Cafés, hotels and private owners with small terraces need a folding wooden garden armchair. They want a full-sized seat with a back and arms, and a chair one person can fold and put against a wall at closing time. It must open and close without tools or loose parts, stand open without anyone having to secure it, and stay folded while carried. It lives outdoors from spring to autumn on paving, decking or grass, in rain and sun, and goes indoors for winter. It is delivered ready to use and should be repairable with ordinary hand tools.

The maker is a regional garden furniture works with sawing, moulding, turning, bending, CNC routing, gluing and spray finishing. Subcontractors nearby cast, stamp, laser cut, weld, coat and mould plastics, and wholesalers stock timber of many species and standard hardware.

| Need | Target or limit |
|---|---|
| Output | 2,000 a year |
| Works cost | 65 euros at most |
| Sitter | 160 kg, also leaning back with 300 N at 250 mm above the seat |
| Forward tipping | stable under 600 N, 60 mm behind the seat's front edge, with 20 N pulling forward |
| Armrest, downward | 700 N, 25 mm behind its front end, chair occupied |
| Armrest, sideways | 400 N |
| Seat height | 380 to 470 mm |
| Seat depth; front width | at least 380; at least 420 mm |
| Armrest top above seat | 200 to 300 mm |
| Backrest top above seat | at least 450 mm |
| In use, width; depth | at most 650; at most 600 mm |
| Folded thickness | at most 250 mm |
| Mass | at most 13 kg |
| Hand force to fold | at most 50 N |
| Standard | EN 581, outdoor seating |

---

Positions are in the side view, measured from the pivot where the legs cross. Sizes are in millimetres.

**1. Two crossed frames, with the back part of one of them**

A backrest 450 above the seat and a folded thickness of 250 suggest two frames that close like scissors. The long frame runs from the front feet to the crest; the short frame turns inside it and carries the rear feet. The alternative, four upright legs with a folding back, needs its own hinge and lock at the back. Here one curved board per side does that work.

The pivot stands 228 above the floor. The front toes reach about 220 forward; the rear feet are centred about 250 back.

**2. The sitter's weight holds it open**

A strap or latch could be forgotten, so weight must do the job. The short legs close against two rails fixed across the long legs' edges, one in front below the pivot and one behind above it.

A 160 kg sitter weighs 1,570 N. Over the seat's middle, that puts 800 N on the short legs' tips, 188 ahead of the pivot, and 500 N on the rear feet, 253 behind it. Leaning back, with the opposite push taken by the seat, adds 300 × 250 / 423 = 180 N at the rear feet. The rails' lands bear 39 from the pivot, so each rail end takes (800 × 188 + 680 × 253) / (4 × 39) = about 2.07 kN. With the weight right back over the seat's hinge, 125 behind the pivot, the rear feet carry 1,270 N and each end takes 2.06 kN.

A single rail would take twice that per end. Two also relieve the short leg at its pivot hole. A 12 mm dowel, two screws and glue hold each end. The lands are bevelled 13 degrees to lie flat on the short legs, which cross the long ones at 77 degrees.

**3. A seat that comes down well back**

The seat hinges on the long legs and lands on the short legs' tips, cut level at 397. With 28 of frame above them, the seat height is 425.

The hinge's place decides tipping. Bolts in the rear rail's own thickness, placed to give the same raised position, would put the lowered front edge about 85 ahead of the toes. The tipping test would then turn the chair with 600 × 0.025 + 20 × 0.425 = 24 N m, hardly less than the 27 N m from its own weight (109 N at an estimated 0.25 m). So steel brackets lift the bolts 18 above the seat. It then swings down and back, and overhangs the toes by 26. The test's 600 N press 34 behind the toes and hold the chair down with 20 N m, against 8.5 N m from the pull.

The empty chair sets the toes' reach. At 180 instead of 220, about 350 N on the seat's very edge would lift the rear feet. So would little more than 700 N shared by both arms, 25 behind their tips: 700 × 0.03 = 21 N m against 109 × 0.21 = 23. At 220 the seat's edge bears 27 / 0.026 = about 1,000 N, and 700 N on the arms' very tips gives 700 × 0.015 = 11 N m against 27.

**4. Arms that fold with the seat**

Fixed arms long enough to be useful would stick out well over 250 from the folded chair. Loose arms are ruled out. Each arm therefore turns on the long leg and stands on a link from the seat's edge. Leg, seat, link and arm form a near parallelogram: the seat turns 86 degrees and the arm about 79.

With the seat down, the link is a post. A load of 700 N near the arm's front, 402 from its bolt, puts 700 × 402 / 271 = 1,040 N into it. An 8 mm plain shank crosses from link to seat and reaches 15 into the wood. At the top, a 4 mm steel tongue, welded into a 4 mm hinge plate under the arm, enters a 5 mm slit in the link.

**5. Friction that survives wet and dry seasons**

The raised seat stands 4 degrees short of upright, and its stop comes only 1.3 degrees further on, so something must hold it. Plain bolts slacken as wood shrinks. Four disc springs in series on each arm bolt press with 830 N and have 1.6 of travel. At a friction of 0.25, the nylon spacers alone give 2 × 830 × 0.25 × 8.1 mm = 3.4 N m, against an estimated 1.6 N m of weight. As set, smaller springs on the leg pivots keep the legs folded: 2 × 330 × 0.25 × 8.1 mm = 1.3 N m against about 0.6 from the short frame's weight.

**6. Beech, in one main thickness**

Teak or iroko would last longer bare, but 65 euros does not allow for them. Beech is strong, cheap and machines cleanly; it needs stain and varnish outdoors. Legs, seat frame, arms and links all come from 28 board. A 22 board would be pierced by the seat bolts' inserts, whose holes are 22 deep.

- Short leg, 28 × 42: with the weight over the seat's hinge and the sitter leaning back, 635 N on one rear foot, 224 behind the stop, gives 142 N m, or 17 MPa.
- Long leg, 70 wide: half the weight, 785 N, on its toe gives 159 N m at the stop rail's dowel hole. Counting only the 42 of wood behind the hole, that is 19 MPa. The toe itself is a 39 degree point with the grain running out across it, so it needs its own test.
- Seat slats, 12 × 42: if three of the five share the weight, 520 N on a 290 span gives 39 MPa.
- Armrest, 54 wide over the link: 700 N × 122 gives 12 MPa.

**7. Making 2,000 a year**

- Long legs, arms, links and seat rails: routed from planed board. Crest and lower back rail: routed to their bow from thicker blocks. Steam bending would need forms and setting time for curves as gentle as these.
- Short legs: planed strip, with both ends cut parallel.
- Slats, stretcher, rungs and stop rails: moulded strip, sawn to length. Front stretcher and rungs share a width of 42 and take two 10 × 40 dowels in each end.
- Seat side rails: tenoned into mortised cross rails.
- Hinge plates, tongues and seat brackets: laser-cut S235, coated black. The brackets are bent; each tongue is plug welded into its plate.
- Bought: dowels, brads, screws, M8 arm bolts and lock nuts, shoulder screws, inserts, sleeve nuts, disc springs, steel and nylon washers.

**8. Finish first, then pivots**

1. Glue the seat: side rails and slats into the rear rail, front rail over them, then pin.
2. Glue the short legs to their rungs.
3. Glue the long legs to stretcher and lower back rail; add back slats and crest, then the stop rails.
4. Sand, stain and varnish each frame, arm and link separately. No wood is glued after this.
5. Fit inserts and brackets; bolt the seat between the long legs from inside.
6. Slide in the short frame part folded; add spacers, springs, sleeve nuts and their screws.
7. Screw the hinge plates under the arms and pin the links to them.
8. Bolt on the arms and links; set the springs.

**9. Check against the brief**

- Output: not shown. Machine and assembly hours for 2,000 a year must be worked out.
- Works cost: not costed. Beech, one main board thickness and stock hardware serve it, but parts and labour must be added up before release.
- Sitter, 160 kg and leaning: to be tested, also with half the weight on the point of one toe; the wood stresses worked out above are 39 MPa or less.
- Forward tipping: met. The pull's 8.5 N m stand against 20 from the load and about 27 from the chair's weight.
- Armrest down: to be tested. The link bolt's shank is the critical piece, at an estimated 260 MPa. Its stainless 304 yields at about 210 when annealed, so it is ordered cold-worked to the 450 MPa of class A2-70. Wood screws aren't sold by class, so release waits until the supplier warrants that yield.
- Armrest sideways: to be tested. A hinge plate 3 thick would give way at an estimated 350 N. At 4 thick it bears 350 × (4/3)² = 620 N. The tongue's weld, the plate's screws and the arm's and link's bolts are still to be tested at 400 N.
- Seat height: met, 425. Seat depth: missed. The lower back rail overhangs the 420 frame and leaves about 374; it must sit at least 6 further back. Front width: met, 470.
- Armrest above seat: met, 229 at the rear to 260 in front.
- Backrest above seat: met, 545 at its middle.
- Width and depth in use: met, 588 and 529.
- Folded thickness: met, about 215 as drawn, at a length of about 1.2 m.
- Mass: met, about 11 kg by estimate.
- Hand force: to be tested; estimated at 37 N.
- EN 581: to be tested.
- Staying folded while carried: not shown. With the folded chair held upright, the seat leans 18 degrees further forward and needs an estimated 4 N m. Friction under the bolt heads must be counted, or the arm springs strengthened.
- Rain and sun: not shown. Beech is in the lowest durability class of EN 350; the varnished frames need a weathering test, or the wood a preservative.
- Repair: moving parts unbolt with hand tools; a way to replace a glued slat is still needed.

Still open:
- The feet have no glides, so their end grain depends on the varnish, which owners must renew. Glides or an end-grain sealer must be added.

design.py (build123d, millimetres) builds the pieces and their assembly, and ends with product, the parts list, where each made piece names the folder of its shop programs. Its other words: bodies: what moves as one, the first standing still; joins: how the copies of a body hold; joints: a tree, each at 0 in the pose drawn; holds_by: the pair that keeps a setting, or hand, or load; lifted: off the floor for this move; stops: copies that meet at the end of a range; loops: pins that close a linkage; order: each copy with the way it comes from, and how far; show: about six seconds of the product at work; seat: steadied by a rider; carries: the load of its use; yearly: how many are made in a year; spec: the ratings, loads, sizes and flows of such a product; turn: leaves its place by turning.

FILE: design.py
from math import acos, atan2, cos, degrees, hypot, radians, sin, sqrt, tan

from build123d import *

# Side-view points are (rearward from the leg pivot, height). Left is the sitter's left, toward -y.


def polar(point, length, angle):
    return point[0] + length * cos(radians(angle)), point[1] + length * sin(radians(angle))


def bearing(a, b):
    return degrees(atan2(b[1] - a[1], b[0] - a[0]))


def apex(a, from_a, b, from_b):
    """The point at these distances from a and b, left of the line from a to b."""
    base = hypot(b[0] - a[0], b[1] - a[1])
    return polar(a, from_a, bearing(a, b) + degrees(acos((base**2 + from_a**2 - from_b**2) / (2 * base * from_a))))


LEFT, RIGHT = 1, -1
SIDES = (LEFT, RIGHT)
BOARD = 28  # planed thickness of legs, seat frame, arms and links
EASE, ROUND, CORNER = 2, 3, 4  # radii of edges and corners
FIT = 0.2  # glue room in a mortise
WASHER_BORE, WASHER_D, WASHER_T = 8.4, 16, 1.6  # ISO 7089 M8
SPACER_D, SPACER_T = 24, 2  # ISO 7093 M8 in nylon, between faces that turn

# Joints
TENON_T, TENON_W, TENON_L = 10, 32, 18
MORTISE_DEPTH = TENON_L + 1
SLAT_IN_RAIL, HOUSING = 17, 17.5  # the slats never hold the shoulders open
DOWEL_D, DOWEL_L, DOWEL_HOLE, DOWEL_DEPTH = 12, 60, 12.1, 31  # crest rail to leg top
BAR_DOWEL_D, BAR_DOWEL_L, BAR_DOWEL_HOLE, BAR_DOWEL_PITCH = 10, 40, 10.1, 20  # two in each end of stretcher, rungs and back rail
BAR_DOWEL_DEPTH = BAR_DOWEL_L / 2 + 1

# Pivots and screws
PIVOT_D, PIVOT_HOLE, COUNTERBORE = 8, 8.3, 17
DISCS, DISC_BORE = 4, 8.2  # DIN 2093 disc springs in series keep a pivot's friction while the wood shrinks and swells
ARM_DISC, LEG_DISC = (23, 0.9, 1.3), (16, 0.6, 0.8)  # across, thick, high as set: they press with 830 N and 330 N
ARM_DISC_FREE, LEG_DISC_FREE = 1.7, 1.05  # high when free
LEG_WELL = WASHER_T + DISCS * LEG_DISC[2]  # holds the springs under the sleeve nut's head
LEG_SLEEVE_L, SLEEVE_BORE_L = 55, 20  # M6 sleeve nuts, whose plain barrels are the pins of legs and link tops
LINK_SLEEVE_L = BOARD  # its screw seats on the barrel, and can't pinch the fork
PIVOT_SCREW_D, PIVOT_SCREW_L = 6, 16  # ISO 7380-2
ARM_BOLT_L, ARM_GRIP = 70, 21  # ISO 4762 M8, grade 8.8, through arm and leg; wood under its washer
LINK_BOLT_L, LINK_SHANK_L, LINK_GRIP, LINK_PLAY = 90, 36, 17, 0.3  # DIN 7996 wood screw; its plain shank reaches 15 into the seat
LINK_SHANK_DEPTH, LINK_PILOT, LINK_PILOT_DEPTH = 16, 6, 71
SHOULDER_D, SHOULDER_L, THREAD_L = 10, 6, 11  # DIN 923 M8 shoulder screws carry the seat
SEAT_WASHER_BORE, SEAT_WASHER_D = 10.5, 20  # nylon, M10
INSERT_D, INSERT_L, INSERT_HOLE, INSERT_DEPTH = 13, 20, 11.5, 22  # M8 screw-in insert in the leg's inner face
STOP_SCREW, BRACKET_SCREW, SCREW_HOLE, PILOT = (4, 45), (4, 25), 4.5, 2.8
STOP_PILOT_DEPTH, BRACKET_PILOT_DEPTH = 29, 23
PLATE_SCREW, PLATE_SCREW_HOLE, PLATE_PILOT, PLATE_PILOT_DEPTH = (3.5, 25), 4, 2.5, 23
BRAD_D, BRAD_L, BRAD_EDGE = 1.2, 25, 5

# Seat: x runs forward from its bolts. It hangs below them, so that it comes down well back over the front feet.
SEAT_RAISED = 86
SEAT_PIVOT, SEAT_TAIL, SEAT_DROP = (125, 443), 50, 32  # the bolts; from them to the seat's rear edge and middle plane
SEAT_DEPTH, SEAT_FRONT_W, SEAT_REAR_W, SEAT_OPENING = 420, 470, 364, 274
REAR_RAIL_W, FRONT_RAIL_W, SEAT_CORNER = 60, 70, 45
OPENING_START = REAR_RAIL_W - SEAT_TAIL
OPENING_L = SEAT_DEPTH - REAR_RAIL_W - FRONT_RAIL_W
WAIST_START, WAIST_END, WAIST_R = 70, 187, 15  # along the side rail
SIDE_RAIL_REAR, SIDE_RAIL_FRONT = (SEAT_REAR_W - SEAT_OPENING) / 2, (SEAT_FRONT_W - SEAT_OPENING) / 2
WIDE_TENON_W = 70
SEAT_CRANK = 265  # seat bolts to link bolts
SLAT_T, SEAT_SLAT_W, SEAT_SLAT_PITCH, SEAT_SLATS, SEAT_SLAT_RISE = 12, 42, 55, 5, 3
SEAT_SLAT_YS = [(i - (SEAT_SLATS - 1) / 2) * SEAT_SLAT_PITCH for i in range(SEAT_SLATS)]
NARROW_TENON_Y, WIDE_TENON_Y = (SEAT_OPENING + SIDE_RAIL_REAR) / 2, (SEAT_OPENING + SIDE_RAIL_FRONT) / 2

# Seat bracket: an angle on each rear corner of the seat, screwed across the joint of its rails
BRACKET_L, BRACKET_FOOT, BRACKET_H, BRACKET_T, BRACKET_BEND_R = 96, 40, 30, 3, 3
BRACKET_FOOT_R, BRACKET_EAR_R, BRACKET_EYE_D = 8, 18, 10.4
BRACKET_EYE_Z = SEAT_DROP - BOARD / 2
BRACKET_HOLES = [(22, 15), (38, 27)]  # either side of the eye; in from the seat's edge

# Across the chair
SEAT_GAP = 2
LEG_INSIDE = SEAT_REAR_W / 2 + SEAT_GAP
LEG_Y, LEG_OUTSIDE = LEG_INSIDE + BOARD / 2, LEG_INSIDE + BOARD
SHORT_INSIDE = LEG_INSIDE - SPACER_T - BOARD
LINK_Y = SEAT_FRONT_W / 2 + SPACER_T + BOARD / 2

# Back: two bowed rails, with the slats between them
LEG_TOP, LEG_TOP_W, RAKE = (235, 906), 26, 15
BACK_BOW = 17  # at the middle, behind the leg tops
BACK_R = (LEG_Y**2 + BACK_BOW**2) / (2 * BACK_BOW)
CREST_L, CREST_H, CREST_T, CREST_CORNER = 432, 67, 32, 20
BACK_OPENING, BACK_RAIL_H = 366, 56
BACK_SLAT_W, BACK_SLAT_PITCH, BACK_SLATS = 45, 59, 6
BACK_JOINT_X, BACK_JOINT_DROP = 4, 36  # its dowels lie behind the plane of the leg tops and below the slats
BACK_JOINT = polar(polar(LEG_TOP, -BACK_OPENING - BACK_JOINT_DROP, 90 - RAKE), BACK_JOINT_X, -RAKE)

# Long leg: straight where it carries the stop rails
LEG_PIVOT, LEG_W, LEG_ANGLE = (0, 228), 70, 61
TOE, HEEL, FOOT_CORNER = (-226, 0), (-120, 0), 2.5  # all four feet are cut to one floor
FRONT_BENDS, REAR_BENDS = ((-180, 600), (305, 1300)), ((-130, 1000), (320, 1250))  # along the edge from the pivot, radius
LEG_GRAIN = 64  # the board's length lies at this angle
STRETCHER_AT, STRETCHER_ANGLE = (-71, 105), 59
STRETCHER_W, STRETCHER_T, STRETCHER_R = 42, 20, 4

# Short leg: x runs from the pivot toward the foot
SHORT_W, SHORT_ANGLE = 42, 42
TIP_HEIGHT = SEAT_PIVOT[1] - SEAT_DROP - BOARD / 2
RUNG_XS, RUNG_T, RUNG_R = (-138, 240), 22, 8

# Stop rails: x runs from the bearing edge
STOP_W, STOP_T, STOP_SCREW_XS = 48, 18, (12, 38)
STOP_DOWEL_X, STOP_DOWEL_L, DOWEL_IN_STOP = 25, 40, 13  # a dowel between the screws takes the short leg's thrust
STOP_DOWEL_DEPTH, LEG_DOWEL_DEPTH = DOWEL_IN_STOP + 1, STOP_DOWEL_L - DOWEL_IN_STOP + 1
STOP_BEVEL = 15.5  # the land that bears flat on the short legs
CROSSING = radians(180 - SHORT_ANGLE - LEG_ANGLE)
STOP_BEVEL_DROP = STOP_BEVEL / tan(CROSSING)
STOP_START = SHORT_W / 2 / sin(CROSSING) - LEG_W / 2 / tan(CROSSING) - STOP_BEVEL_DROP
STOP_SECTION = [(0, -STOP_T), (STOP_W, -STOP_T), (STOP_W, 0), (STOP_BEVEL_DROP, 0), (0, -STOP_BEVEL)]
STOP_ANGLES = (LEG_ANGLE + 180, LEG_ANGLE)  # front, rear

# Arm: x runs forward from its bolt, y outward from the long leg's spacer; corners are (x, y, radius)
ARM_PIVOT, ARM_Y = (192, 640), LEG_OUTSIDE + SPACER_T
ARM_CORNERS = [(-18, 0, 4), (30, 0, 120), (148, 29, 200), (428, 14, 4), (428, 71, 4), (135, 81, 200), (-18, 45, 4)]
ARM_CRANK = 281  # bolt to hinge plate

# Hinge plate, with its tongue standing on the centre line
PLATE_L, PLATE_W, PLATE_T, PLATE_SCREW_X = 88, 20, 4, 34
TONGUE_H, TONGUE_T, TONGUE_R, TONGUE_ROOT, EYE_D = 27, 4, 12, 42, 8.6
TAB_W, TAB_H, TAB_ROOM = 24, 2, 0.3  # the tongue's tab, plug welded in the plate from behind
TONGUE_EYE = (0, TONGUE_H - PLATE_T)
PLATE_Y = LINK_Y - ARM_Y

# Link: x runs from its bolt to its sleeve nut; its ends are (centre, radius)
LINK_L = 214
LINK_HEEL, LINK_HEAD = ((-2, -5), 29), ((212, 0), 22)
LINK_BACK_R, LINK_HOLLOW_R = 340, 280
SLIT_W, SLIT_SAW_R, SLIT_SAW_X, SLIT_SAW_YS = TONGUE_T + 1, 40, 184, (27, -45)  # sawn in from both edges

# The four-bar of leg, seat, link and arm
LINK_FOOT = polar(polar(SEAT_PIVOT, SEAT_DROP, 270 - SEAT_RAISED), SEAT_CRANK, 180 - SEAT_RAISED)
LINK_TOP = apex(LINK_FOOT, LINK_L, ARM_PIVOT, hypot(ARM_CRANK, TONGUE_H + BOARD / 2))
ARM_RAISED = 180 - bearing(ARM_PIVOT, LINK_TOP) + degrees(atan2(TONGUE_H + BOARD / 2, ARM_CRANK))
SEAT_OVERTRAVEL, LEG_FOLD = 1.3, 62.7  # to the links' backs; to the raised seat

# Places on the pieces. A leg or link lies flat, its outer face toward side * z.
LEG_PLANE = Plane(Rot(0, 0, -LEG_GRAIN) * Pos(-LEG_PIVOT[0], -LEG_PIVOT[1]))  # the side view, on a board with its origin at the leg pivot
CREST_DOWELS = [Pos(0, -side * LEG_Y) for side in SIDES]
SIDE_RAIL_BOLT = Pos(SEAT_CRANK - OPENING_START, SIDE_RAIL_FRONT) * Rot(-90, 0, 0)
UP = (Align.CENTER, Align.CENTER, Align.MIN)
DOWN = (Align.CENTER, Align.CENTER, Align.MAX)


def on_leg(point, z=0, angle=0):
    return LEG_PLANE.location * Pos(*point, z) * Rot(0, 0, angle)


def dowel_pairs(*places):
    return [place * Pos(way * BAR_DOWEL_PITCH / 2, 0) for place in places for way in (-1, 1)]


def long_leg_dowels(side):
    return dowel_pairs(on_leg(STRETCHER_AT, -side * BOARD / 2, STRETCHER_ANGLE), on_leg(BACK_JOINT, -side * BOARD / 2, 90 - RAKE))


def under_stops(*xs):
    return [on_leg(LEG_PIVOT, 0, a) * Pos(STOP_START + x, -LEG_W / 2) * Rot(90, 0, 0) for a in STOP_ANGLES for x in xs]


def leg_dowel():
    return on_leg(LEG_TOP, 0, -RAKE) * Rot(-90, 0, 0)


def facing(side):
    return Rot(90 - 90 * side, 0, 0)


def back_slat_places():
    step = degrees(BACK_SLAT_PITCH / BACK_R)
    return [Pos(BACK_BOW - BACK_R, 0) * Rot(0, 0, (i - (BACK_SLATS - 1) / 2) * step) * Pos(BACK_R, 0) * Rot(0, 0, 90) for i in range(BACK_SLATS)]


def on_edge(x, y, z=0, way=1):
    """On the edge of a seat rail, looking along way * x."""
    return Plane((x, y, z), x_dir=(0, 1, 0), z_dir=(way, 0, 0)).location


def tenon_section(width=TENON_W, room=0):
    with BuildSketch() as section:
        SlotOverall(width + room, TENON_T + room)
    return section.sketch


def slat_section(width, room=0):
    with BuildSketch() as section:
        RectangleRounded(width + room, SLAT_T + room, ROUND + room / 2)
    return section.sketch


def rounded_outline(corners):
    with BuildSketch() as outline:
        Polygon(*[(x, y) for x, y, _ in corners], align=None)
        for x, y, radius in corners:
            if radius:
                fillet(outline.vertices().sort_by_distance((x, y))[0], radius)
    return outline.sketch


def face_edges(part):
    """The edges of a board's two faces."""
    levels = part.edges().group_by(Axis.Z)
    return levels[0] + levels[-1]


def long_leg_outline():
    edges = []
    for foot, bends, way in ((HEEL, REAR_BENDS, 1), (TOE, FRONT_BENDS, -1)):
        middle = polar(LEG_PIVOT, way * LEG_W / 2, LEG_ANGLE - 90)
        top = polar(LEG_TOP, way * LEG_TOP_W / 2, -RAKE)
        edges += [(*foot, FOOT_CORNER), *[(*polar(middle, along, LEG_ANGLE), radius) for along, radius in bends], (*top, 0)][::way]
    return rounded_outline(edges)


def make_long_leg(side):
    with BuildPart() as leg:
        with BuildSketch(LEG_PLANE):
            add(long_leg_outline())
        extrude(amount=BOARD / 2, both=True)
        fillet([e for e in face_edges(leg) if e.distance_to(leg_dowel().position) > BOARD / 2 + 1], EASE)
        with Locations(*long_leg_dowels(side)):
            Hole(BAR_DOWEL_HOLE / 2, BAR_DOWEL_DEPTH)
        with Locations(on_leg(LEG_PIVOT), on_leg(ARM_PIVOT)):
            Hole(PIVOT_HOLE / 2)
        with Locations(on_leg(SEAT_PIVOT, -side * BOARD / 2)):
            Hole(INSERT_HOLE / 2, INSERT_DEPTH)
        with Locations(*under_stops(*STOP_SCREW_XS)):
            Hole(PILOT / 2, STOP_PILOT_DEPTH)
        with Locations(*under_stops(STOP_DOWEL_X)):
            Hole(DOWEL_HOLE / 2, LEG_DOWEL_DEPTH)
        with Locations(leg_dowel()):
            Hole(DOWEL_HOLE / 2, DOWEL_DEPTH)
    return leg.part


def short_leg_outline():
    slope = radians(SHORT_ANGLE)
    foot, tip, skew = LEG_PIVOT[1] / sin(slope), (LEG_PIVOT[1] - TIP_HEIGHT) / sin(slope), SHORT_W / 2 / tan(slope)
    half = SHORT_W / 2
    return rounded_outline([(x, y, CORNER) for x, y in ((tip - skew, -half), (foot - skew, -half), (foot + skew, half), (tip + skew, half))])


def short_leg_dowels(side):
    return dowel_pairs(*[Pos(x, 0, -side * BOARD / 2) for x in RUNG_XS])


def make_short_leg(side):
    with BuildPart() as leg:
        extrude(short_leg_outline(), BOARD / 2, both=True)
        fillet(face_edges(leg), ROUND)
        with Locations(*short_leg_dowels(side)):
            Hole(BAR_DOWEL_HOLE / 2, BAR_DOWEL_DEPTH)
        with Locations(facing(-side) * Pos(0, 0, BOARD / 2)):
            CounterBoreHole(PIVOT_HOLE / 2, COUNTERBORE / 2, LEG_WELL)
    return leg.part


def bar_dowels(half):
    return dowel_pairs(*[facing(side) * Pos(0, 0, half) for side in SIDES])


def make_stretcher(half=LEG_INSIDE, thickness=STRETCHER_T, radius=STRETCHER_R):
    with BuildPart() as bar:
        with BuildSketch():
            RectangleRounded(STRETCHER_W, thickness, radius)
        extrude(amount=half, both=True)
        with Locations(*bar_dowels(half)):
            Hole(BAR_DOWEL_HOLE / 2, BAR_DOWEL_DEPTH)
    return bar.part


def make_rung():
    return make_stretcher(SHORT_INSIDE, RUNG_T, RUNG_R)


def stop_screw_places():
    return [Pos(x, -STOP_T, side * LEG_Y) * Rot(90, 0, 0) for side in SIDES for x in STOP_SCREW_XS]


def stop_dowel_places():
    return [Pos(STOP_DOWEL_X, 0, side * LEG_Y) * Rot(-90, 0, 0) for side in SIDES]


def make_stop_rail():
    with BuildPart() as rail:
        with BuildSketch():
            Polygon(*STOP_SECTION, align=None)
        extrude(amount=LEG_OUTSIDE, both=True)
        fillet(rail.edges().group_by(Axis.Y)[0], EASE)
        with Locations(*stop_screw_places()):
            CounterSinkHole(SCREW_HOLE / 2, STOP_SCREW[0], counter_sink_angle=90)
        with Locations(*stop_dowel_places()):
            Hole(DOWEL_HOLE / 2, STOP_DOWEL_DEPTH)
    return rail.part


def bow_outline(thickness, half):
    """Plan of a bowed back rail."""
    with BuildSketch() as outline:
        with Locations((BACK_BOW - BACK_R, 0)):
            Circle(BACK_R + thickness / 2)
            Circle(BACK_R - thickness / 2, mode=Mode.SUBTRACT)
        Rectangle(4 * thickness, 2 * half, mode=Mode.INTERSECT)
    return outline.sketch


def make_crest_rail():
    with BuildPart() as rail:
        with BuildSketch(Plane.YZ) as front:
            Rectangle(CREST_L, CREST_H, align=(Align.CENTER, Align.MIN))
            fillet(front.vertices().group_by(Axis.Y)[-1], CREST_CORNER)
        extrude(amount=2 * CREST_T, both=True)
        extrude(bow_outline(CREST_T, CREST_L / 2 + 1), 2 * CREST_H, both=True, mode=Mode.INTERSECT)
        bottom = rail.edges().group_by(Axis.Z)[0]
        fillet(bottom + rail.edges().filter_by(lambda e: e.geom_type != GeomType.LINE or abs((e % 0).Z) > 0.5), ROUND)
        with BuildSketch(*back_slat_places()):
            add(slat_section(BACK_SLAT_W, FIT))
        extrude(amount=HOUSING, mode=Mode.SUBTRACT)
        with Locations(*CREST_DOWELS):
            Hole(DOWEL_HOLE / 2, DOWEL_DEPTH)
    return rail.part


def back_rail_dowels():
    return dowel_pairs(*[Pos(BACK_JOINT_X, -side * LEG_INSIDE, -BACK_JOINT_DROP) * Rot(90 * side, 0, 90) for side in SIDES])


def make_back_rail():
    with BuildPart() as rail:
        extrude(bow_outline(BOARD, LEG_INSIDE), -BACK_RAIL_H)
        fillet(face_edges(rail).filter_by(GeomType.CIRCLE), EASE)
        with BuildSketch(*back_slat_places()):
            add(slat_section(BACK_SLAT_W, FIT))
        extrude(amount=-HOUSING, mode=Mode.SUBTRACT)
        with Locations(*back_rail_dowels()):
            Hole(BAR_DOWEL_HOLE / 2, BAR_DOWEL_DEPTH)
    return rail.part


def make_slat(width, opening):
    with BuildPart() as slat:
        extrude(slat_section(width), opening / 2 + SLAT_IN_RAIL, both=True)
    return slat.part


def make_back_slat():
    return make_slat(BACK_SLAT_W, BACK_OPENING)


def make_seat_slat():
    return make_slat(SEAT_SLAT_W, OPENING_L)


def side_rail_outline():
    with BuildSketch() as outline:
        with BuildLine():
            Polyline((WAIST_START, SIDE_RAIL_REAR), (0, SIDE_RAIL_REAR), (0, 0), (OPENING_L, 0), (OPENING_L, SIDE_RAIL_FRONT), (WAIST_END, SIDE_RAIL_FRONT))
            TangentArc((WAIST_START, SIDE_RAIL_REAR), (WAIST_END, SIDE_RAIL_FRONT), tangent=(1, 0))
        make_face()
        fillet(outline.vertices().sort_by_distance((WAIST_END, SIDE_RAIL_FRONT))[0], WAIST_R)
    return outline.sketch


def side_rail_tenons():
    return [(on_edge(0, SIDE_RAIL_REAR / 2, way=-1), TENON_W), (on_edge(OPENING_L, SIDE_RAIL_FRONT / 2), WIDE_TENON_W)]


def side_rail_pilots(side):
    return [Pos(x - OPENING_START, SIDE_RAIL_REAR - y, side * BOARD / 2) for x, y in BRACKET_HOLES]


def make_seat_side_rail(side):
    """The sitting face lies toward side * z."""
    with BuildPart() as rail:
        extrude(side_rail_outline(), BOARD / 2, both=True)
        fillet([e for e in rail.edges().group_by(Axis.Z)[::side][-1] if e.bounding_box().size.X > 1], ROUND)
        fillet([e for e in rail.edges().group_by(Axis.Z)[::side][0] if e.bounding_box().min.Y > 1], EASE)
        for place, width in side_rail_tenons():
            with BuildSketch(place):
                add(tenon_section(width))
            extrude(amount=TENON_L)
        with Locations(SIDE_RAIL_BOLT):
            Hole(PIVOT_D / 2, LINK_SHANK_DEPTH)
        with Locations(SIDE_RAIL_BOLT * Pos(0, 0, -LINK_SHANK_DEPTH)):
            CounterSinkHole(LINK_PILOT / 2, PIVOT_D / 2, LINK_PILOT_DEPTH - LINK_SHANK_DEPTH, counter_sink_angle=118)
        with Locations(*side_rail_pilots(side)):
            Hole(PILOT / 2, BRACKET_PILOT_DEPTH)
    return rail.part


def front_rail_outline():
    half = SEAT_FRONT_W / 2
    return rounded_outline([(0, -half, 0), (FRONT_RAIL_W, -half, SEAT_CORNER), (FRONT_RAIL_W, half, SEAT_CORNER), (0, half, 0)])


def rear_rail_outline():
    half = SEAT_REAR_W / 2
    return rounded_outline([(0, -half, 0), (REAR_RAIL_W, -half, CORNER), (REAR_RAIL_W, half, CORNER), (0, half, 0)])


def seat_housings():
    return [on_edge(0, y, SEAT_SLAT_RISE, way=-1) for y in SEAT_SLAT_YS]


def seat_mortises(y):
    return [on_edge(0, side * y, way=-1) for side in SIDES]

def make_cross_rail(outline, tenon_y, tenon_w):
    """A seat rail with its jointed edge at x = 0."""
    with BuildPart() as rail:
        extrude(outline, BOARD / 2, both=True)
        fillet(rail.edges().group_by(Axis.Z)[-1], ROUND)
        fillet([e for e in rail.edges().group_by(Axis.Z)[0] if e.center().X > 1], EASE)
        with BuildSketch(*seat_housings()):
            add(slat_section(SEAT_SLAT_W, FIT))
        extrude(amount=-HOUSING, mode=Mode.SUBTRACT)
        with BuildSketch(*seat_mortises(tenon_y)):
            add(tenon_section(tenon_w, FIT))
        extrude(amount=-MORTISE_DEPTH, mode=Mode.SUBTRACT)
    return rail.part


def make_seat_front_rail():
    return make_cross_rail(front_rail_outline(), WIDE_TENON_Y, WIDE_TENON_W)


def rear_rail_pilots():
    return [Pos(OPENING_START + x, side * (SEAT_REAR_W / 2 - y), BOARD / 2) for side in SIDES for x, y in BRACKET_HOLES]

def make_seat_rear_rail():
    with BuildPart() as rail:
        add(make_cross_rail(rear_rail_outline(), NARROW_TENON_Y, TENON_W))
        with Locations(*rear_rail_pilots()):
            Hole(PILOT / 2, BRACKET_PILOT_DEPTH)
    return rail.part


def bracket_screw_places():
    return [Pos(way * x, y, BRACKET_T) for way in (-1, 1) for x, y in BRACKET_HOLES]


def make_seat_bracket():
    """Its foot lies on z = 0, its ear stands on y = 0."""
    t, r = BRACKET_T, BRACKET_BEND_R
    with BuildPart() as bracket:
        with BuildSketch(Plane.YZ):
            add(rounded_outline([(0, 0, r + t), (BRACKET_FOOT, 0, 0), (BRACKET_FOOT, t, 0), (t, t, r), (t, BRACKET_H, 0), (0, BRACKET_H, 0)]))
        extrude(amount=BRACKET_L / 2, both=True)
        fillet(bracket.edges().filter_by(Axis.Z).group_by(Axis.Y)[-1], BRACKET_FOOT_R)
        fillet(bracket.edges().filter_by(Axis.Y).group_by(Axis.Z)[-1], BRACKET_EAR_R)
        with Locations(Pos(0, 0, BRACKET_EYE_Z) * Rot(90, 0, 0)):
            Hole(BRACKET_EYE_D / 2)
        with Locations(*bracket_screw_places()):
            CounterSinkHole(SCREW_HOLE / 2, BRACKET_SCREW[0], counter_sink_angle=90)
    return bracket.part


def arm_outline(side):
    return rounded_outline([(x, side * y, radius) for x, y, radius in ARM_CORNERS[::side]])


def arm_plate(side):
    return Pos(ARM_CRANK, side * PLATE_Y, -BOARD / 2) * Rot(180, 0, 90 - 90 * side)


def arm_bolt_seat(side):
    return Pos(0, side * ARM_GRIP) * Rot(-90 * side, 0, 0)


def arm_pilots(side):
    return [arm_plate(side) * Pos(x, 0) for x in (-PLATE_SCREW_X, PLATE_SCREW_X)]


def make_armrest(side):
    with BuildPart() as arm:
        extrude(arm_outline(side), BOARD / 2, both=True)
        fillet(face_edges(arm), ROUND)
        with Locations(arm_bolt_seat(side)):
            Hole(PIVOT_HOLE / 2)
            Cylinder(COUNTERBORE / 2, 3 * ARM_GRIP, align=UP, mode=Mode.SUBTRACT)
        with Locations(*arm_pilots(side)):
            Hole(PLATE_PILOT / 2, PLATE_PILOT_DEPTH)
    return arm.part


def link_outline():
    (heel, heel_r), (head, head_r) = LINK_HEEL, LINK_HEAD
    back = apex(heel, LINK_BACK_R - heel_r, head, LINK_BACK_R - head_r)
    hollow = apex(heel, LINK_HOLLOW_R + heel_r, head, LINK_HOLLOW_R + head_r)
    a, b = (polar(back, LINK_BACK_R, bearing(back, end)) for end in (heel, head))
    c, d = (polar(hollow, LINK_HOLLOW_R, bearing(hollow, end)) for end in (head, heel))
    with BuildSketch() as outline:
        with BuildLine():
            edge = RadiusArc(a, b, -LINK_BACK_R)
            for point in (c, d, a):
                edge = TangentArc(edge @ 1, point, tangent=edge % 1)
        make_face()
    return outline.sketch


def make_link(side):
    with BuildPart() as link:
        extrude(link_outline(), BOARD / 2, both=True)
        fillet(face_edges(link), EASE)
        with BuildSketch():
            with Locations(*[(SLIT_SAW_X, y) for y in SLIT_SAW_YS]):
                Circle(SLIT_SAW_R)
            with Locations((SLIT_SAW_X, 0)):
                Rectangle(2 * SLIT_SAW_R, 2 * SLIT_SAW_R, align=(Align.MIN, Align.CENTER))
        extrude(amount=SLIT_W / 2, both=True, mode=Mode.SUBTRACT)
        with Locations((LINK_L, 0)):
            Hole(PIVOT_HOLE / 2)
        with Locations(facing(side) * Pos(0, 0, BOARD / 2)):
            CounterBoreHole(PIVOT_HOLE / 2, COUNTERBORE / 2, BOARD - LINK_GRIP)
    return link.part


def plate_outline():
    with BuildSketch() as outline:
        SlotOverall(PLATE_L, PLATE_W)
        Rectangle(TAB_W + TAB_ROOM, TONGUE_T + TAB_ROOM, mode=Mode.SUBTRACT)
    return outline.sketch


def plate_screw_places():
    return [Pos(x, 0, PLATE_T) for x in (-PLATE_SCREW_X, PLATE_SCREW_X)]


def make_hinge_plate():
    with BuildPart() as plate:
        extrude(plate_outline(), PLATE_T)
        with Locations(*plate_screw_places()):
            CounterSinkHole(PLATE_SCREW_HOLE / 2, PLATE_SCREW[0], counter_sink_angle=90)
    return plate.part


def tongue_outline():
    """Its shoulders lie on y = 0."""
    root = (TONGUE_ROOT / 2, 0)
    x, y = apex(TONGUE_EYE, TONGUE_R, root, sqrt(root[0] ** 2 + TONGUE_EYE[1] ** 2 - TONGUE_R**2))
    with BuildSketch() as outline:
        with BuildLine():
            Polyline((-x, y), (-root[0], 0), root, (x, y))
            RadiusArc((x, y), (-x, y), -TONGUE_R)
        make_face()
        Rectangle(TAB_W, TAB_H, align=(Align.CENTER, Align.MAX))
    return outline.sketch


def make_hinge_tongue():
    with BuildPart() as tongue:
        extrude(tongue_outline(), TONGUE_T)
        with Locations(TONGUE_EYE):
            Hole(EYE_D / 2)
    return tongue.part


# Bought parts
def make_turned(profile, recess=None, top=0, depth=0):
    """A body of revolution from (radius, z, corner radius), with a driving recess in its top."""
    with BuildPart() as part:
        with BuildSketch(Plane.XZ):
            add(rounded_outline(profile))
        revolve(axis=Axis.Z)
        if recess:
            with BuildSketch(Plane.XY.offset(top)):
                add(recess)
            extrude(amount=-depth, mode=Mode.SUBTRACT)
    return part.part


def hexagon(across_flats):
    return RegularPolygon(across_flats / 2, 6, major_radius=False, mode=Mode.PRIVATE)


def make_arm_bolt():
    r, head_r, head_h = PIVOT_D / 2, 6.5, 8
    profile = [(0, -ARM_BOLT_L, 0), (r, -ARM_BOLT_L, 0), (r, 0, 0), (head_r, 0, 0), (head_r, head_h, 0.8), (0, head_h, 0)]
    return make_turned(profile, hexagon(6), head_h, 4)


def make_lock_nut():
    with BuildPart() as nut:
        with BuildSketch():
            RegularPolygon(6.5, 6, major_radius=False)
        extrude(amount=6.8)
        Cylinder(6, 9.2, align=UP)
        Hole(PIVOT_D / 2)
    return nut.part


def make_link_bolt():
    r, head_h = PIVOT_D / 2, 5.6
    profile = [(0, -LINK_BOLT_L, 0), (r, 1.2 * PIVOT_D - LINK_BOLT_L, 0), (r, 0, 0), (PIVOT_D, 0, 0), (PIVOT_D, head_h, 5), (0, head_h, 0)]
    return make_turned(profile, Rectangle(PIVOT_D, 2) + Rectangle(2, PIVOT_D), head_h, 4)


def make_seat_bolt():
    r, thread, tip, head_r, head_h = SHOULDER_D / 2, PIVOT_D / 2, -SHOULDER_L - THREAD_L, 8, 3.8
    profile = [(0, tip, 0), (thread, tip, 0), (thread, -SHOULDER_L, 0), (r, -SHOULDER_L, 0), (r, 0, 0), (head_r, 0, 0), (head_r, head_h, 1), (0, head_h, 0)]
    return make_turned(profile, Rectangle(3 * head_r, 2), head_h, 1.9)


def make_sleeve_nut(length):
    r, bore, floor, head_r, head_h = PIVOT_D / 2, PIVOT_SCREW_D / 2, SLEEVE_BORE_L - length, 7.5, 4.5
    profile = [(0, floor, 0), (bore, floor, 0), (bore, -length, 0), (r, -length, 0), (r, 0, 0), (head_r, 0, 0), (head_r, head_h, 4.2), (0, head_h, 0)]
    return make_turned(profile, hexagon(4), head_h, 3)


def make_pivot_screw():
    r, flange_r, flange_h, head_r, head_h = PIVOT_SCREW_D / 2, 6.8, 1.2, 5.2, 3.3
    head = [(flange_r, 0, 0), (flange_r, flange_h, 0.6), (head_r, flange_h, 0), (head_r, head_h, 2), (0, head_h, 0)]
    return make_turned([(0, -PIVOT_SCREW_L, 0), (r, -PIVOT_SCREW_L, 0), (r, 0, 0), *head], hexagon(4), head_h, 2.1)


def make_disc_spring(outside, thickness, height):
    """As set, about z = 0, with its bore at the low side."""
    r, rim, half = DISC_BORE / 2, outside / 2, height / 2
    return make_turned([(r, -half, 0), (rim, half - thickness, 0), (rim, half, 0), (r, thickness - half, 0)])


def disc_stack(height):
    """The springs' places on a washer; every other one is turned over."""
    return [Pos(0, 0, WASHER_T + (k + 0.5) * height) * Rot(180 * k, 0, 0) for k in range(DISCS)]


def make_wood_screw(d, length):
    profile = [(0, -length, 0), (d / 2, 1.2 * d - length, 0), (d / 2, -d / 2, 0), (d, 0, 0), (0, 0, 0)]
    return make_turned(profile, Rectangle(d, d / 4) + Rectangle(d / 4, d), 0, d / 2.5)


def make_brad():
    r = BRAD_D / 2
    return make_turned([(0, -BRAD_L, 0), (r, 2 - BRAD_L, 0), (r, -1, 0), (BRAD_D, 0, 0), (0, 0, 0)])


def make_ring(bore, outside, length, align=UP):
    with BuildPart() as ring:
        Cylinder(outside / 2, length, align=align)
        if bore:
            Hole(bore / 2)
    return ring.part


def side_view(point, angle=0, out=0):
    """A place in the side view, z toward the left."""
    return Pos(point[0], -out, point[1]) * Rot(90, 0, 0) * Rot(0, 0, angle)


def on_pivot(point, out):
    """On a pivot's axis, out from the middle of the chair: left and right, z pointing outward."""
    return [side_view(point, 0, side * out) * facing(side) for side in SIDES]


def inside(point, out):
    """The same places, z pointing inward."""
    return [place * Rot(180, 0, 0) for place in on_pivot(point, out)]


def raised(point, angle, out=0):
    """The place of the seat or an arm: x forward, y to the left, z up when it is lowered."""
    return Pos(point[0], -out, point[1]) * Rot(0, angle, 0) * Rot(0, 0, 180)


if __name__ == "__main__":
    back = Pos(LEG_TOP[0], 0, LEG_TOP[1]) * Rot(0, RAKE, 0)
    seat = raised(SEAT_PIVOT, SEAT_RAISED) * Pos(0, 0, -SEAT_DROP)
    rear_rail, front_rail = seat * Pos(OPENING_START, 0) * Rot(0, 0, 180), seat * Pos(OPENING_START + OPENING_L, 0)
    side_rails = {side: seat * facing(side) * Pos(OPENING_START, SEAT_OPENING / 2) for side in SIDES}
    brackets = [seat * Pos(0, side * SEAT_REAR_W / 2, BOARD / 2) * Rot(0, 0, 90 + 90 * side) for side in SIDES]
    short_frame = side_view(LEG_PIVOT, -SHORT_ANGLE)
    stretcher, back_rail = side_view(STRETCHER_AT, STRETCHER_ANGLE), back * Pos(0, 0, -BACK_OPENING)
    rungs = [short_frame * Pos(x, 0) for x in RUNG_XS]
    bars = [(stretcher, bar_dowels(LEG_INSIDE)), (back_rail, back_rail_dowels()), *[(place, bar_dowels(SHORT_INSIDE)) for place in rungs]]
    stops = [side_view(LEG_PIVOT, angle) * Pos(STOP_START, -LEG_W / 2) for angle in STOP_ANGLES]
    legs = {side: side_view(LEG_PIVOT, LEG_GRAIN, side * LEG_Y) for side in SIDES}
    arms = {side: raised(ARM_PIVOT, ARM_RAISED, side * ARM_Y) for side in SIDES}
    links = {side: side_view(LINK_FOOT, bearing(LINK_FOOT, LINK_TOP), side * LINK_Y) for side in SIDES}
    brads = [rail * Pos(BRAD_EDGE, y, -BOARD / 2) * Rot(180, 0, 0)
             for rail, tenon in ((rear_rail, NARROW_TENON_Y), (front_rail, WIDE_TENON_Y)) for y in (-tenon, *SEAT_SLAT_YS, tenon)]
    nut_seats, leg_wells = inside(ARM_PIVOT, LEG_INSIDE), inside(LEG_PIVOT, SHORT_INSIDE + LEG_WELL)
    bolt_seats, link_seats = on_pivot(ARM_PIVOT, ARM_Y + ARM_GRIP), on_pivot(LINK_FOOT, SEAT_FRONT_W / 2 + SPACER_T + LINK_GRIP + LINK_PLAY)

    rung, stop_rail, back_slat, seat_slat = make_rung(), make_stop_rail(), make_back_slat(), make_seat_slat()
    plate, tongue, bracket = make_hinge_plate(), make_hinge_tongue(), make_seat_bracket()
    arm_bolt, lock_nut, link_bolt, seat_bolt, brad = make_arm_bolt(), make_lock_nut(), make_link_bolt(), make_seat_bolt(), make_brad()
    leg_sleeve, link_sleeve, pivot_screw = make_sleeve_nut(LEG_SLEEVE_L), make_sleeve_nut(LINK_SLEEVE_L), make_pivot_screw()
    arm_disc, leg_disc = make_disc_spring(*ARM_DISC), make_disc_spring(*LEG_DISC)
    stop_screw, plate_screw, bracket_screw = (make_wood_screw(*size) for size in (STOP_SCREW, PLATE_SCREW, BRACKET_SCREW))
    washer, spacer = make_ring(WASHER_BORE, WASHER_D, WASHER_T), make_ring(WASHER_BORE, SPACER_D, SPACER_T)
    insert, seat_washer = make_ring(PIVOT_D, INSERT_D, INSERT_L, DOWN), make_ring(SEAT_WASHER_BORE, SEAT_WASHER_D, SEAT_GAP)
    dowel, stop_dowel, bar_dowel = make_ring(0, DOWEL_D, DOWEL_L), make_ring(0, DOWEL_D, STOP_DOWEL_L), make_ring(0, BAR_DOWEL_D, BAR_DOWEL_L)

    assembly = Compound(children=[
        legs[LEFT] * make_long_leg(LEFT),  # Long leg left-1
        legs[RIGHT] * make_long_leg(RIGHT),  # Long leg right-1
        stretcher * make_stretcher(),  # Front stretcher-1
        back_rail * make_back_rail(),  # Back rail-1
        back * make_crest_rail(),  # Crest rail-1
        *[back * place * Pos(0, 0, -BACK_OPENING / 2) * back_slat for place in back_slat_places()],  # Back slat
        *[back * place * Pos(0, 0, -DOWEL_L / 2) * dowel for place in CREST_DOWELS],  # Dowel
        *[place * stop_rail for place in stops],  # Stop rail
        *[rail * place * stop_screw for rail in stops for place in stop_screw_places()],  # Stop screw
        *[rail * place * Pos(0, 0, -DOWEL_IN_STOP) * stop_dowel for rail in stops for place in stop_dowel_places()],  # Stop dowel
        short_frame * Pos(0, 0, SHORT_INSIDE + BOARD / 2) * make_short_leg(LEFT),  # Short leg left-1
        short_frame * Pos(0, 0, -SHORT_INSIDE - BOARD / 2) * make_short_leg(RIGHT),  # Short leg right-1
        *[place * rung for place in rungs],  # Rung
        *[bar * place * Pos(0, 0, -BAR_DOWEL_L / 2) * bar_dowel for bar, places in bars for place in places],  # Bar dowel
        rear_rail * make_seat_rear_rail(),  # Seat rear rail-1
        front_rail * make_seat_front_rail(),  # Seat front rail-1
        side_rails[LEFT] * make_seat_side_rail(LEFT),  # Seat side rail left-1
        side_rails[RIGHT] * make_seat_side_rail(RIGHT),  # Seat side rail right-1
        *[seat * on_edge(OPENING_START + OPENING_L / 2, y, SEAT_SLAT_RISE) * seat_slat for y in SEAT_SLAT_YS],  # Seat slat
        *[place * brad for place in brads],  # Brad
        *[place * bracket for place in brackets],  # Seat bracket
        *[foot * place * bracket_screw for foot in brackets for place in bracket_screw_places()],  # Bracket screw
        *[place * insert for place in inside(SEAT_PIVOT, LEG_INSIDE)],  # Insert
        *[place * seat_washer for place in inside(SEAT_PIVOT, LEG_INSIDE)],  # Seat washer
        *[place * seat_bolt for place in inside(SEAT_PIVOT, LEG_INSIDE - SHOULDER_L)],  # Seat bolt
        arms[LEFT] * make_armrest(LEFT),  # Armrest left-1
        arms[RIGHT] * make_armrest(RIGHT),  # Armrest right-1
        *[arms[side] * arm_plate(side) * plate for side in SIDES],  # Hinge plate
        *[arms[side] * arm_plate(side) * Pos(0, TONGUE_T / 2, PLATE_T) * Rot(90, 0, 0) * tongue for side in SIDES],  # Hinge tongue
        *[arms[side] * place * Pos(0, 0, PLATE_T) * plate_screw for side in SIDES for place in arm_pilots(side)],  # Plate screw
        links[LEFT] * make_link(LEFT),  # Link left-1
        links[RIGHT] * make_link(RIGHT),  # Link right-1
        *[place * leg_sleeve for place in inside(LEG_PIVOT, SHORT_INSIDE)],  # Leg sleeve nut
        *[place * link_sleeve for place in inside(LINK_TOP, LINK_Y - BOARD / 2)],  # Link sleeve nut
        *[place * pivot_screw for place in on_pivot(LEG_PIVOT, LEG_OUTSIDE) + on_pivot(LINK_TOP, LINK_Y + BOARD / 2)],  # Pivot screw
        *[well * place * leg_disc for well in leg_wells for place in disc_stack(LEG_DISC[2])],  # Leg disc spring
        *[place * Pos(0, 0, WASHER_T) * arm_bolt for place in bolt_seats],  # Arm bolt
        *[face * place * arm_disc for face in nut_seats for place in disc_stack(ARM_DISC[2])],  # Arm disc spring
        *[place * Pos(0, 0, WASHER_T + DISCS * ARM_DISC[2]) * lock_nut for place in nut_seats],  # Lock nut
        *[place * Pos(0, 0, WASHER_T) * link_bolt for place in link_seats],  # Link bolt
        *[place * washer for place in nut_seats + link_seats + bolt_seats + leg_wells],  # Washer
        *[place * spacer for place in on_pivot(ARM_PIVOT, LEG_OUTSIDE) + on_pivot(LINK_FOOT, SEAT_FRONT_W / 2) + inside(LEG_PIVOT, LEG_INSIDE)],  # Spacer
    ])


def copies(name, *numbers):
    return [f"{name}-{n}" for n in numbers]


def batch(name, n, size):
    """The nth set of so many copies."""
    return copies(name, *range(size * (n - 1) + 1, size * n + 1))


def dowels(n, *bars):
    """The dowels in these bars' left (1) or right (2) ends."""
    return [copy for bar in bars for copy in batch("Bar dowel", 2 * (LONG_BARS + RUNGS).index(bar) + n, 2)]


def thread(male, d, pitch, start, end):
    return {"male": male, "d": d, "pitch": pitch, "from": [0, 0, -start], "to": [0, 0, -end]}


def across(point):
    return {"at": [point[0], 0, point[1]], "axis": [0, 1, 0]}


def put(names, way, travel):
    return {"put": names, "from": way, "travel": travel}


def slant(angle):
    return [cos(radians(angle)), 0, sin(radians(angle))]


WOODEN = ["Long leg left", "Long leg right", "Front stretcher", "Back rail", "Crest rail", "Back slat", "Stop rail", "Short leg left", "Short leg right", "Rung",
          "Seat rear rail", "Seat front rail", "Seat side rail left", "Seat side rail right", "Seat slat", "Armrest left", "Armrest right", "Link left", "Link right"]
TO_LEFT, TO_RIGHT = [0, -1, 0], [0, 1, 0]
HANDS = ((1, "left", TO_LEFT), (2, "right", TO_RIGHT))  # copy number, name, outward
INWARD = {1: TO_RIGHT, 2: TO_LEFT}
PART_FOLDED = 20  # so far off its stops, the short frame slides in between the stop rails
LONG_BARS, RUNGS = ["Front stretcher-1", "Back rail-1"], copies("Rung", 1, 2)
SEAT_INFILL = ["Seat side rail left-1", "Seat side rail right-1", *batch("Seat slat", 1, SEAT_SLATS)]
BACK_SLAT_COPIES, BRAD_COPIES, BRACKET_SCREW_COPIES = batch("Back slat", 1, BACK_SLATS), batch("Brad", 1, 2 * SEAT_SLATS + 4), batch("Bracket screw", 1, 8)

SEAT_WAY, BACK_WAY, UNDER_ARM = slant(180 - SEAT_RAISED), slant(90 - RAKE), slant(270 - ARM_RAISED)

product = {
    "name": "Folding wooden garden armchair",
    "yearly": 2000,
    "pieces": {
        **{name: {"folder": name.lower().replace(" ", "_"), "material": "beech", "finish": "teak"} for name in WOODEN},
        **{name: {"folder": name.lower().replace(" ", "_"), "material": "mild steel S235", "finish": "black paint"} for name in ("Hinge plate", "Hinge tongue", "Seat bracket")},
        **{name: {"bought": f"beech dowel {d} x {length}", "material": "beech", "finish": "beech"}
           for name, d, length in (("Dowel", DOWEL_D, DOWEL_L), ("Stop dowel", DOWEL_D, STOP_DOWEL_L), ("Bar dowel", BAR_DOWEL_D, BAR_DOWEL_L))},
        "Brad": {"bought": f"brad nail {BRAD_D} x {BRAD_L}", "material": "stainless steel 304", "finish": "stainless steel"},
        "Stop screw": {"bought": "WOOD 4x45", "finish": "zinc steel"},
        "Plate screw": {"bought": "WOOD 3.5x25", "finish": "zinc steel"},
        "Bracket screw": {"bought": "WOOD 4x25", "finish": "zinc steel"},

        "Seat bolt": {"bought": f"shoulder screw DIN 923 M8 x {SHOULDER_L}, with thread lock patch", "material": "stainless steel 304", "finish": "stainless steel",
                      "threads": [thread(True, PIVOT_D, 1.25, SHOULDER_L, SHOULDER_L + THREAD_L)]},
        "Insert": {"bought": f"screw-in insert for wood M8, {INSERT_D} x {INSERT_L}", "material": "steel", "finish": "zinc steel",
                   "threads": [thread(True, INSERT_D, -3, 0, INSERT_L), thread(False, PIVOT_D, 1.25, 0, INSERT_L)]},
        **{name: {"bought": f"sleeve nut M6, barrel {PIVOT_D} x {length}, domed socket head, black zinc plated", "material": "steel", "finish": "blackened steel",
                  "threads": [thread(False, PIVOT_SCREW_D, 1, length - SLEEVE_BORE_L, length)]}
           for name, length in (("Leg sleeve nut", LEG_SLEEVE_L), ("Link sleeve nut", LINK_SLEEVE_L))},
        "Pivot screw": {"bought": f"flanged button screw ISO 7380-2 M6 x {PIVOT_SCREW_L}, black zinc plated, with thread lock patch", "material": "steel", "finish": "blackened steel",
                        "threads": [thread(True, PIVOT_SCREW_D, 1, 0, PIVOT_SCREW_L)]},
        **{name: {"bought": f"disc spring DIN 2093 {d} x {DISC_BORE} x {t}, {free} high when free, zinc flake coated", "material": "spring steel", "finish": "zinc steel"}
           for name, (d, t, _), free in (("Arm disc spring", ARM_DISC, ARM_DISC_FREE), ("Leg disc spring", LEG_DISC, LEG_DISC_FREE))},
        "Arm bolt": {"bought": f"ISO4762 M8x{ARM_BOLT_L}", "finish": "zinc steel"},
        "Lock nut": {"bought": "ISO7040 M8", "finish": "zinc steel"},
        "Link bolt": {"bought": f"round head wood screw DIN 7996 {PIVOT_D} x {LINK_BOLT_L}, cold-worked, yield at least 450 MPa", "material": "stainless steel 304", "finish": "stainless steel",
                      "threads": [thread(True, PIVOT_D, -3.6, LINK_SHANK_L, LINK_BOLT_L)]},
        "Washer": {"bought": "ISO7089 M8", "finish": "zinc steel"},
        "Spacer": {"bought": f"nylon washer ISO 7093 M8, {WASHER_BORE} x {SPACER_D} x {SPACER_T}", "material": "PA6", "finish": "black plastic"},
        "Seat washer": {"bought": "NYLON M10"},
    },
    "bodies": {
        "frame": ["Long leg left-1", "Long leg right-1"],
        "short frame": ["Short leg left-1", "Short leg right-1", *RUNGS, *dowels(1, *RUNGS), *dowels(2, *RUNGS)],
        "seat": ["Seat rear rail-1", "Seat front rail-1", *SEAT_INFILL, *BRAD_COPIES, *copies("Seat bracket", 1, 2), *BRACKET_SCREW_COPIES,
                 *copies("Link bolt", 1, 2), *copies("Washer", 3, 4), *copies("Spacer", 3, 4)],
        **{f"{hand} arm": [f"Armrest {hand}-1", f"Hinge plate-{n}", f"Hinge tongue-{n}", *batch("Plate screw", n, 2)] for n, hand, _ in HANDS},
        **{f"{hand} link": [f"Link {hand}-1", f"Link sleeve nut-{n}", f"Pivot screw-{n + 2}"] for n, hand, _ in HANDS},
    },
    # Exterior glue on bare wood: long frame, short frame and seat are each glued, sanded, stained and varnished before any pivot is fitted
    "joins": [
        *[[f"Long leg {hand}-1", other, "glue"] for n, hand, _ in HANDS
          for other in (*LONG_BARS, *dowels(n, *LONG_BARS), "Crest rail-1", f"Dowel-{n}", *copies("Stop rail", 1, 2), *copies("Stop dowel", n, n + 2))],
        *[[f"Short leg {hand}-1", other, "glue"] for n, hand, _ in HANDS for other in RUNGS + dowels(n, *RUNGS)],
        *[[bar, other, "glue"] for bar in LONG_BARS + RUNGS for other in dowels(1, bar) + dowels(2, bar)],
        *[[f"Stop rail-{n}", other, "glue"] for n in (1, 2) for other in batch("Stop dowel", n, 2)],
        *[["Crest rail-1", other, "glue"] for other in copies("Dowel", 1, 2) + BACK_SLAT_COPIES],
        *[["Back rail-1", slat, "glue"] for slat in BACK_SLAT_COPIES],
        *[[rail, other, "glue"] for rail in ("Seat rear rail-1", "Seat front rail-1") for other in SEAT_INFILL],
        *[[f"Hinge plate-{n}", f"Hinge tongue-{n}", "weld"] for n, _, _ in HANDS],  # TIG plug weld, flush with the plate's back
    ],
    # The disc springs on the arm bolts keep arms and seat up, those on the leg pivots the legs; seat and legs name the left pair of two
    "joints": [
        {"name": "seat", "type": "hinge", "on": "frame", "moves": "seat", **across(SEAT_PIVOT), "range": [-SEAT_RAISED, SEAT_OVERTRAVEL], "holds_by": ["Spacer-1", "Armrest left-1"]},
        {"name": "legs", "type": "hinge", "on": "frame", "moves": "short frame", **across(LEG_PIVOT), "range": [0, LEG_FOLD], "lifted": True, "holds_by": ["Spacer-5", "Short leg left-1"]},
        *[{"name": f"{hand} arm", "type": "hinge", "on": "frame", "moves": f"{hand} arm", **across(ARM_PIVOT), "holds_by": [f"Spacer-{n}", f"Armrest {hand}-1"]} for n, hand, _ in HANDS],
        *[{"name": f"{hand} link", "type": "hinge", "on": "seat", "moves": f"{hand} link", **across(LINK_FOOT)} for _, hand, _ in HANDS],
    ],
    "loops": [{"between": [f"{hand} link", f"{hand} arm"], **across(LINK_TOP)} for _, hand, _ in HANDS],
    "stops": [
        *[{"joint": "seat", "at": -SEAT_RAISED, "between": [f"Seat side rail {hand}-1", f"Short leg {hand}-1"]} for _, hand, _ in HANDS],
        *[{"joint": "seat", "at": SEAT_OVERTRAVEL, "between": [f"Link {hand}-1", f"Hinge plate-{n}"]} for n, hand, _ in HANDS],
        *[{"joint": "legs", "at": LEG_FOLD, "between": [f"Short leg {hand}-1", "Seat rear rail-1"]} for _, hand, _ in HANDS],
        *[{"joint": "legs", "at": 0, "between": [f"Short leg {hand}-1", rail]} for _, hand, _ in HANDS for rail in copies("Stop rail", 1, 2)],
    ],
    "order": [
        {"group": "seat", "steps": [
            {"put": ["Seat rear rail-1"]},
            put(SEAT_INFILL, SEAT_WAY, 30),
            put(["Seat front rail-1"], SEAT_WAY, 30),
            put(BRAD_COPIES, slant(270 - SEAT_RAISED), 30),
            *[put(names, slant(90 - SEAT_RAISED), 30) for names in (copies("Seat bracket", 1, 2), BRACKET_SCREW_COPIES)]]},
        {"group": "short frame", "steps": [
            {"put": ["Short leg right-1"]},
            *[put(names, TO_LEFT, 30) for names in (dowels(2, *RUNGS), RUNGS, dowels(1, *RUNGS), ["Short leg left-1"])]]},
        *[{"group": f"{hand} hinge", "steps": [{"put": [f"Hinge plate-{n}"]}, put([f"Hinge tongue-{n}"], UNDER_ARM, 10)]} for n, hand, _ in HANDS],
        *[{"group": f"{hand} arm", "steps": [
            {"put": [f"Armrest {hand}-1"]},
            put([f"@{hand} hinge"], UNDER_ARM, 10),
            put(batch("Plate screw", n, 2), UNDER_ARM, 30),
            put([f"Link {hand}-1"], UNDER_ARM, 50),
            put([f"Link sleeve nut-{n}"], INWARD[n], 40),
            put([f"Pivot screw-{n + 2}"], out, 30)]} for n, hand, out in HANDS],
        {"put": ["Long leg right-1"]},
        *[put(names, TO_LEFT, 30) for names in (dowels(2, *LONG_BARS), LONG_BARS, dowels(1, *LONG_BARS), ["Long leg left-1"])],
        put(BACK_SLAT_COPIES + copies("Dowel", 1, 2), BACK_WAY, 40),
        put(["Crest rail-1"], BACK_WAY, 40),
        *[put(names, slant(angle - 90), 50)
          for n, angle in enumerate(STOP_ANGLES, 1) for names in (batch("Stop dowel", n, 2), [f"Stop rail-{n}"], batch("Stop screw", n, 4))],
        *[put([f"Insert-{n}"], INWARD[n], 30) for n, _, _ in HANDS],
        put(["@seat"], slant(180), 250),
        put(copies("Seat washer", 1, 2), slant(180), 80),
        *[put([f"Seat bolt-{n}"], INWARD[n], 30) for n, _, _ in HANDS],
        {**put(["@short frame"], slant(180 - SHORT_ANGLE - PART_FOLDED), 450), "turn": {**across(LEG_PIVOT), "angle": PART_FOLDED}},
        put(copies("Spacer", 5, 6), slant(180 - SHORT_ANGLE), 60),
        *[put([name], INWARD[n], 70) for n, _, _ in HANDS for name in (f"Washer-{n + 6}", *batch("Leg disc spring", n, DISCS), f"Leg sleeve nut-{n}")],
        *[put(names, out, 100) for n, hand, out in HANDS
          for names in ([f"Pivot screw-{n}"], copies("Spacer", n, n + 2), [f"@{hand} arm"], copies("Washer", n + 2, n + 4), [f"Arm bolt-{n}", f"Link bolt-{n}"])],
        *[put([name], INWARD[n], 20) for n, _, _ in HANDS for name in (f"Washer-{n}", *batch("Arm disc spring", n, DISCS), f"Lock nut-{n}")],
    ],
    "carries": [{"on": ["Short leg left-1", "Short leg right-1", *copies("Seat bolt", 1, 2)], "newtons": 1570}],
    "spec": {"size": [None, 580, None], "grams": 12000},
    "show": [{"move": {"seat": -SEAT_RAISED}, "seconds": 2}, {"move": {"seat": 0}, "seconds": 1.5}, {"move": {"legs": LEG_FOLD}, "seconds": 1.5}, {"move": {"legs": 0}, "seconds": 1}],
}
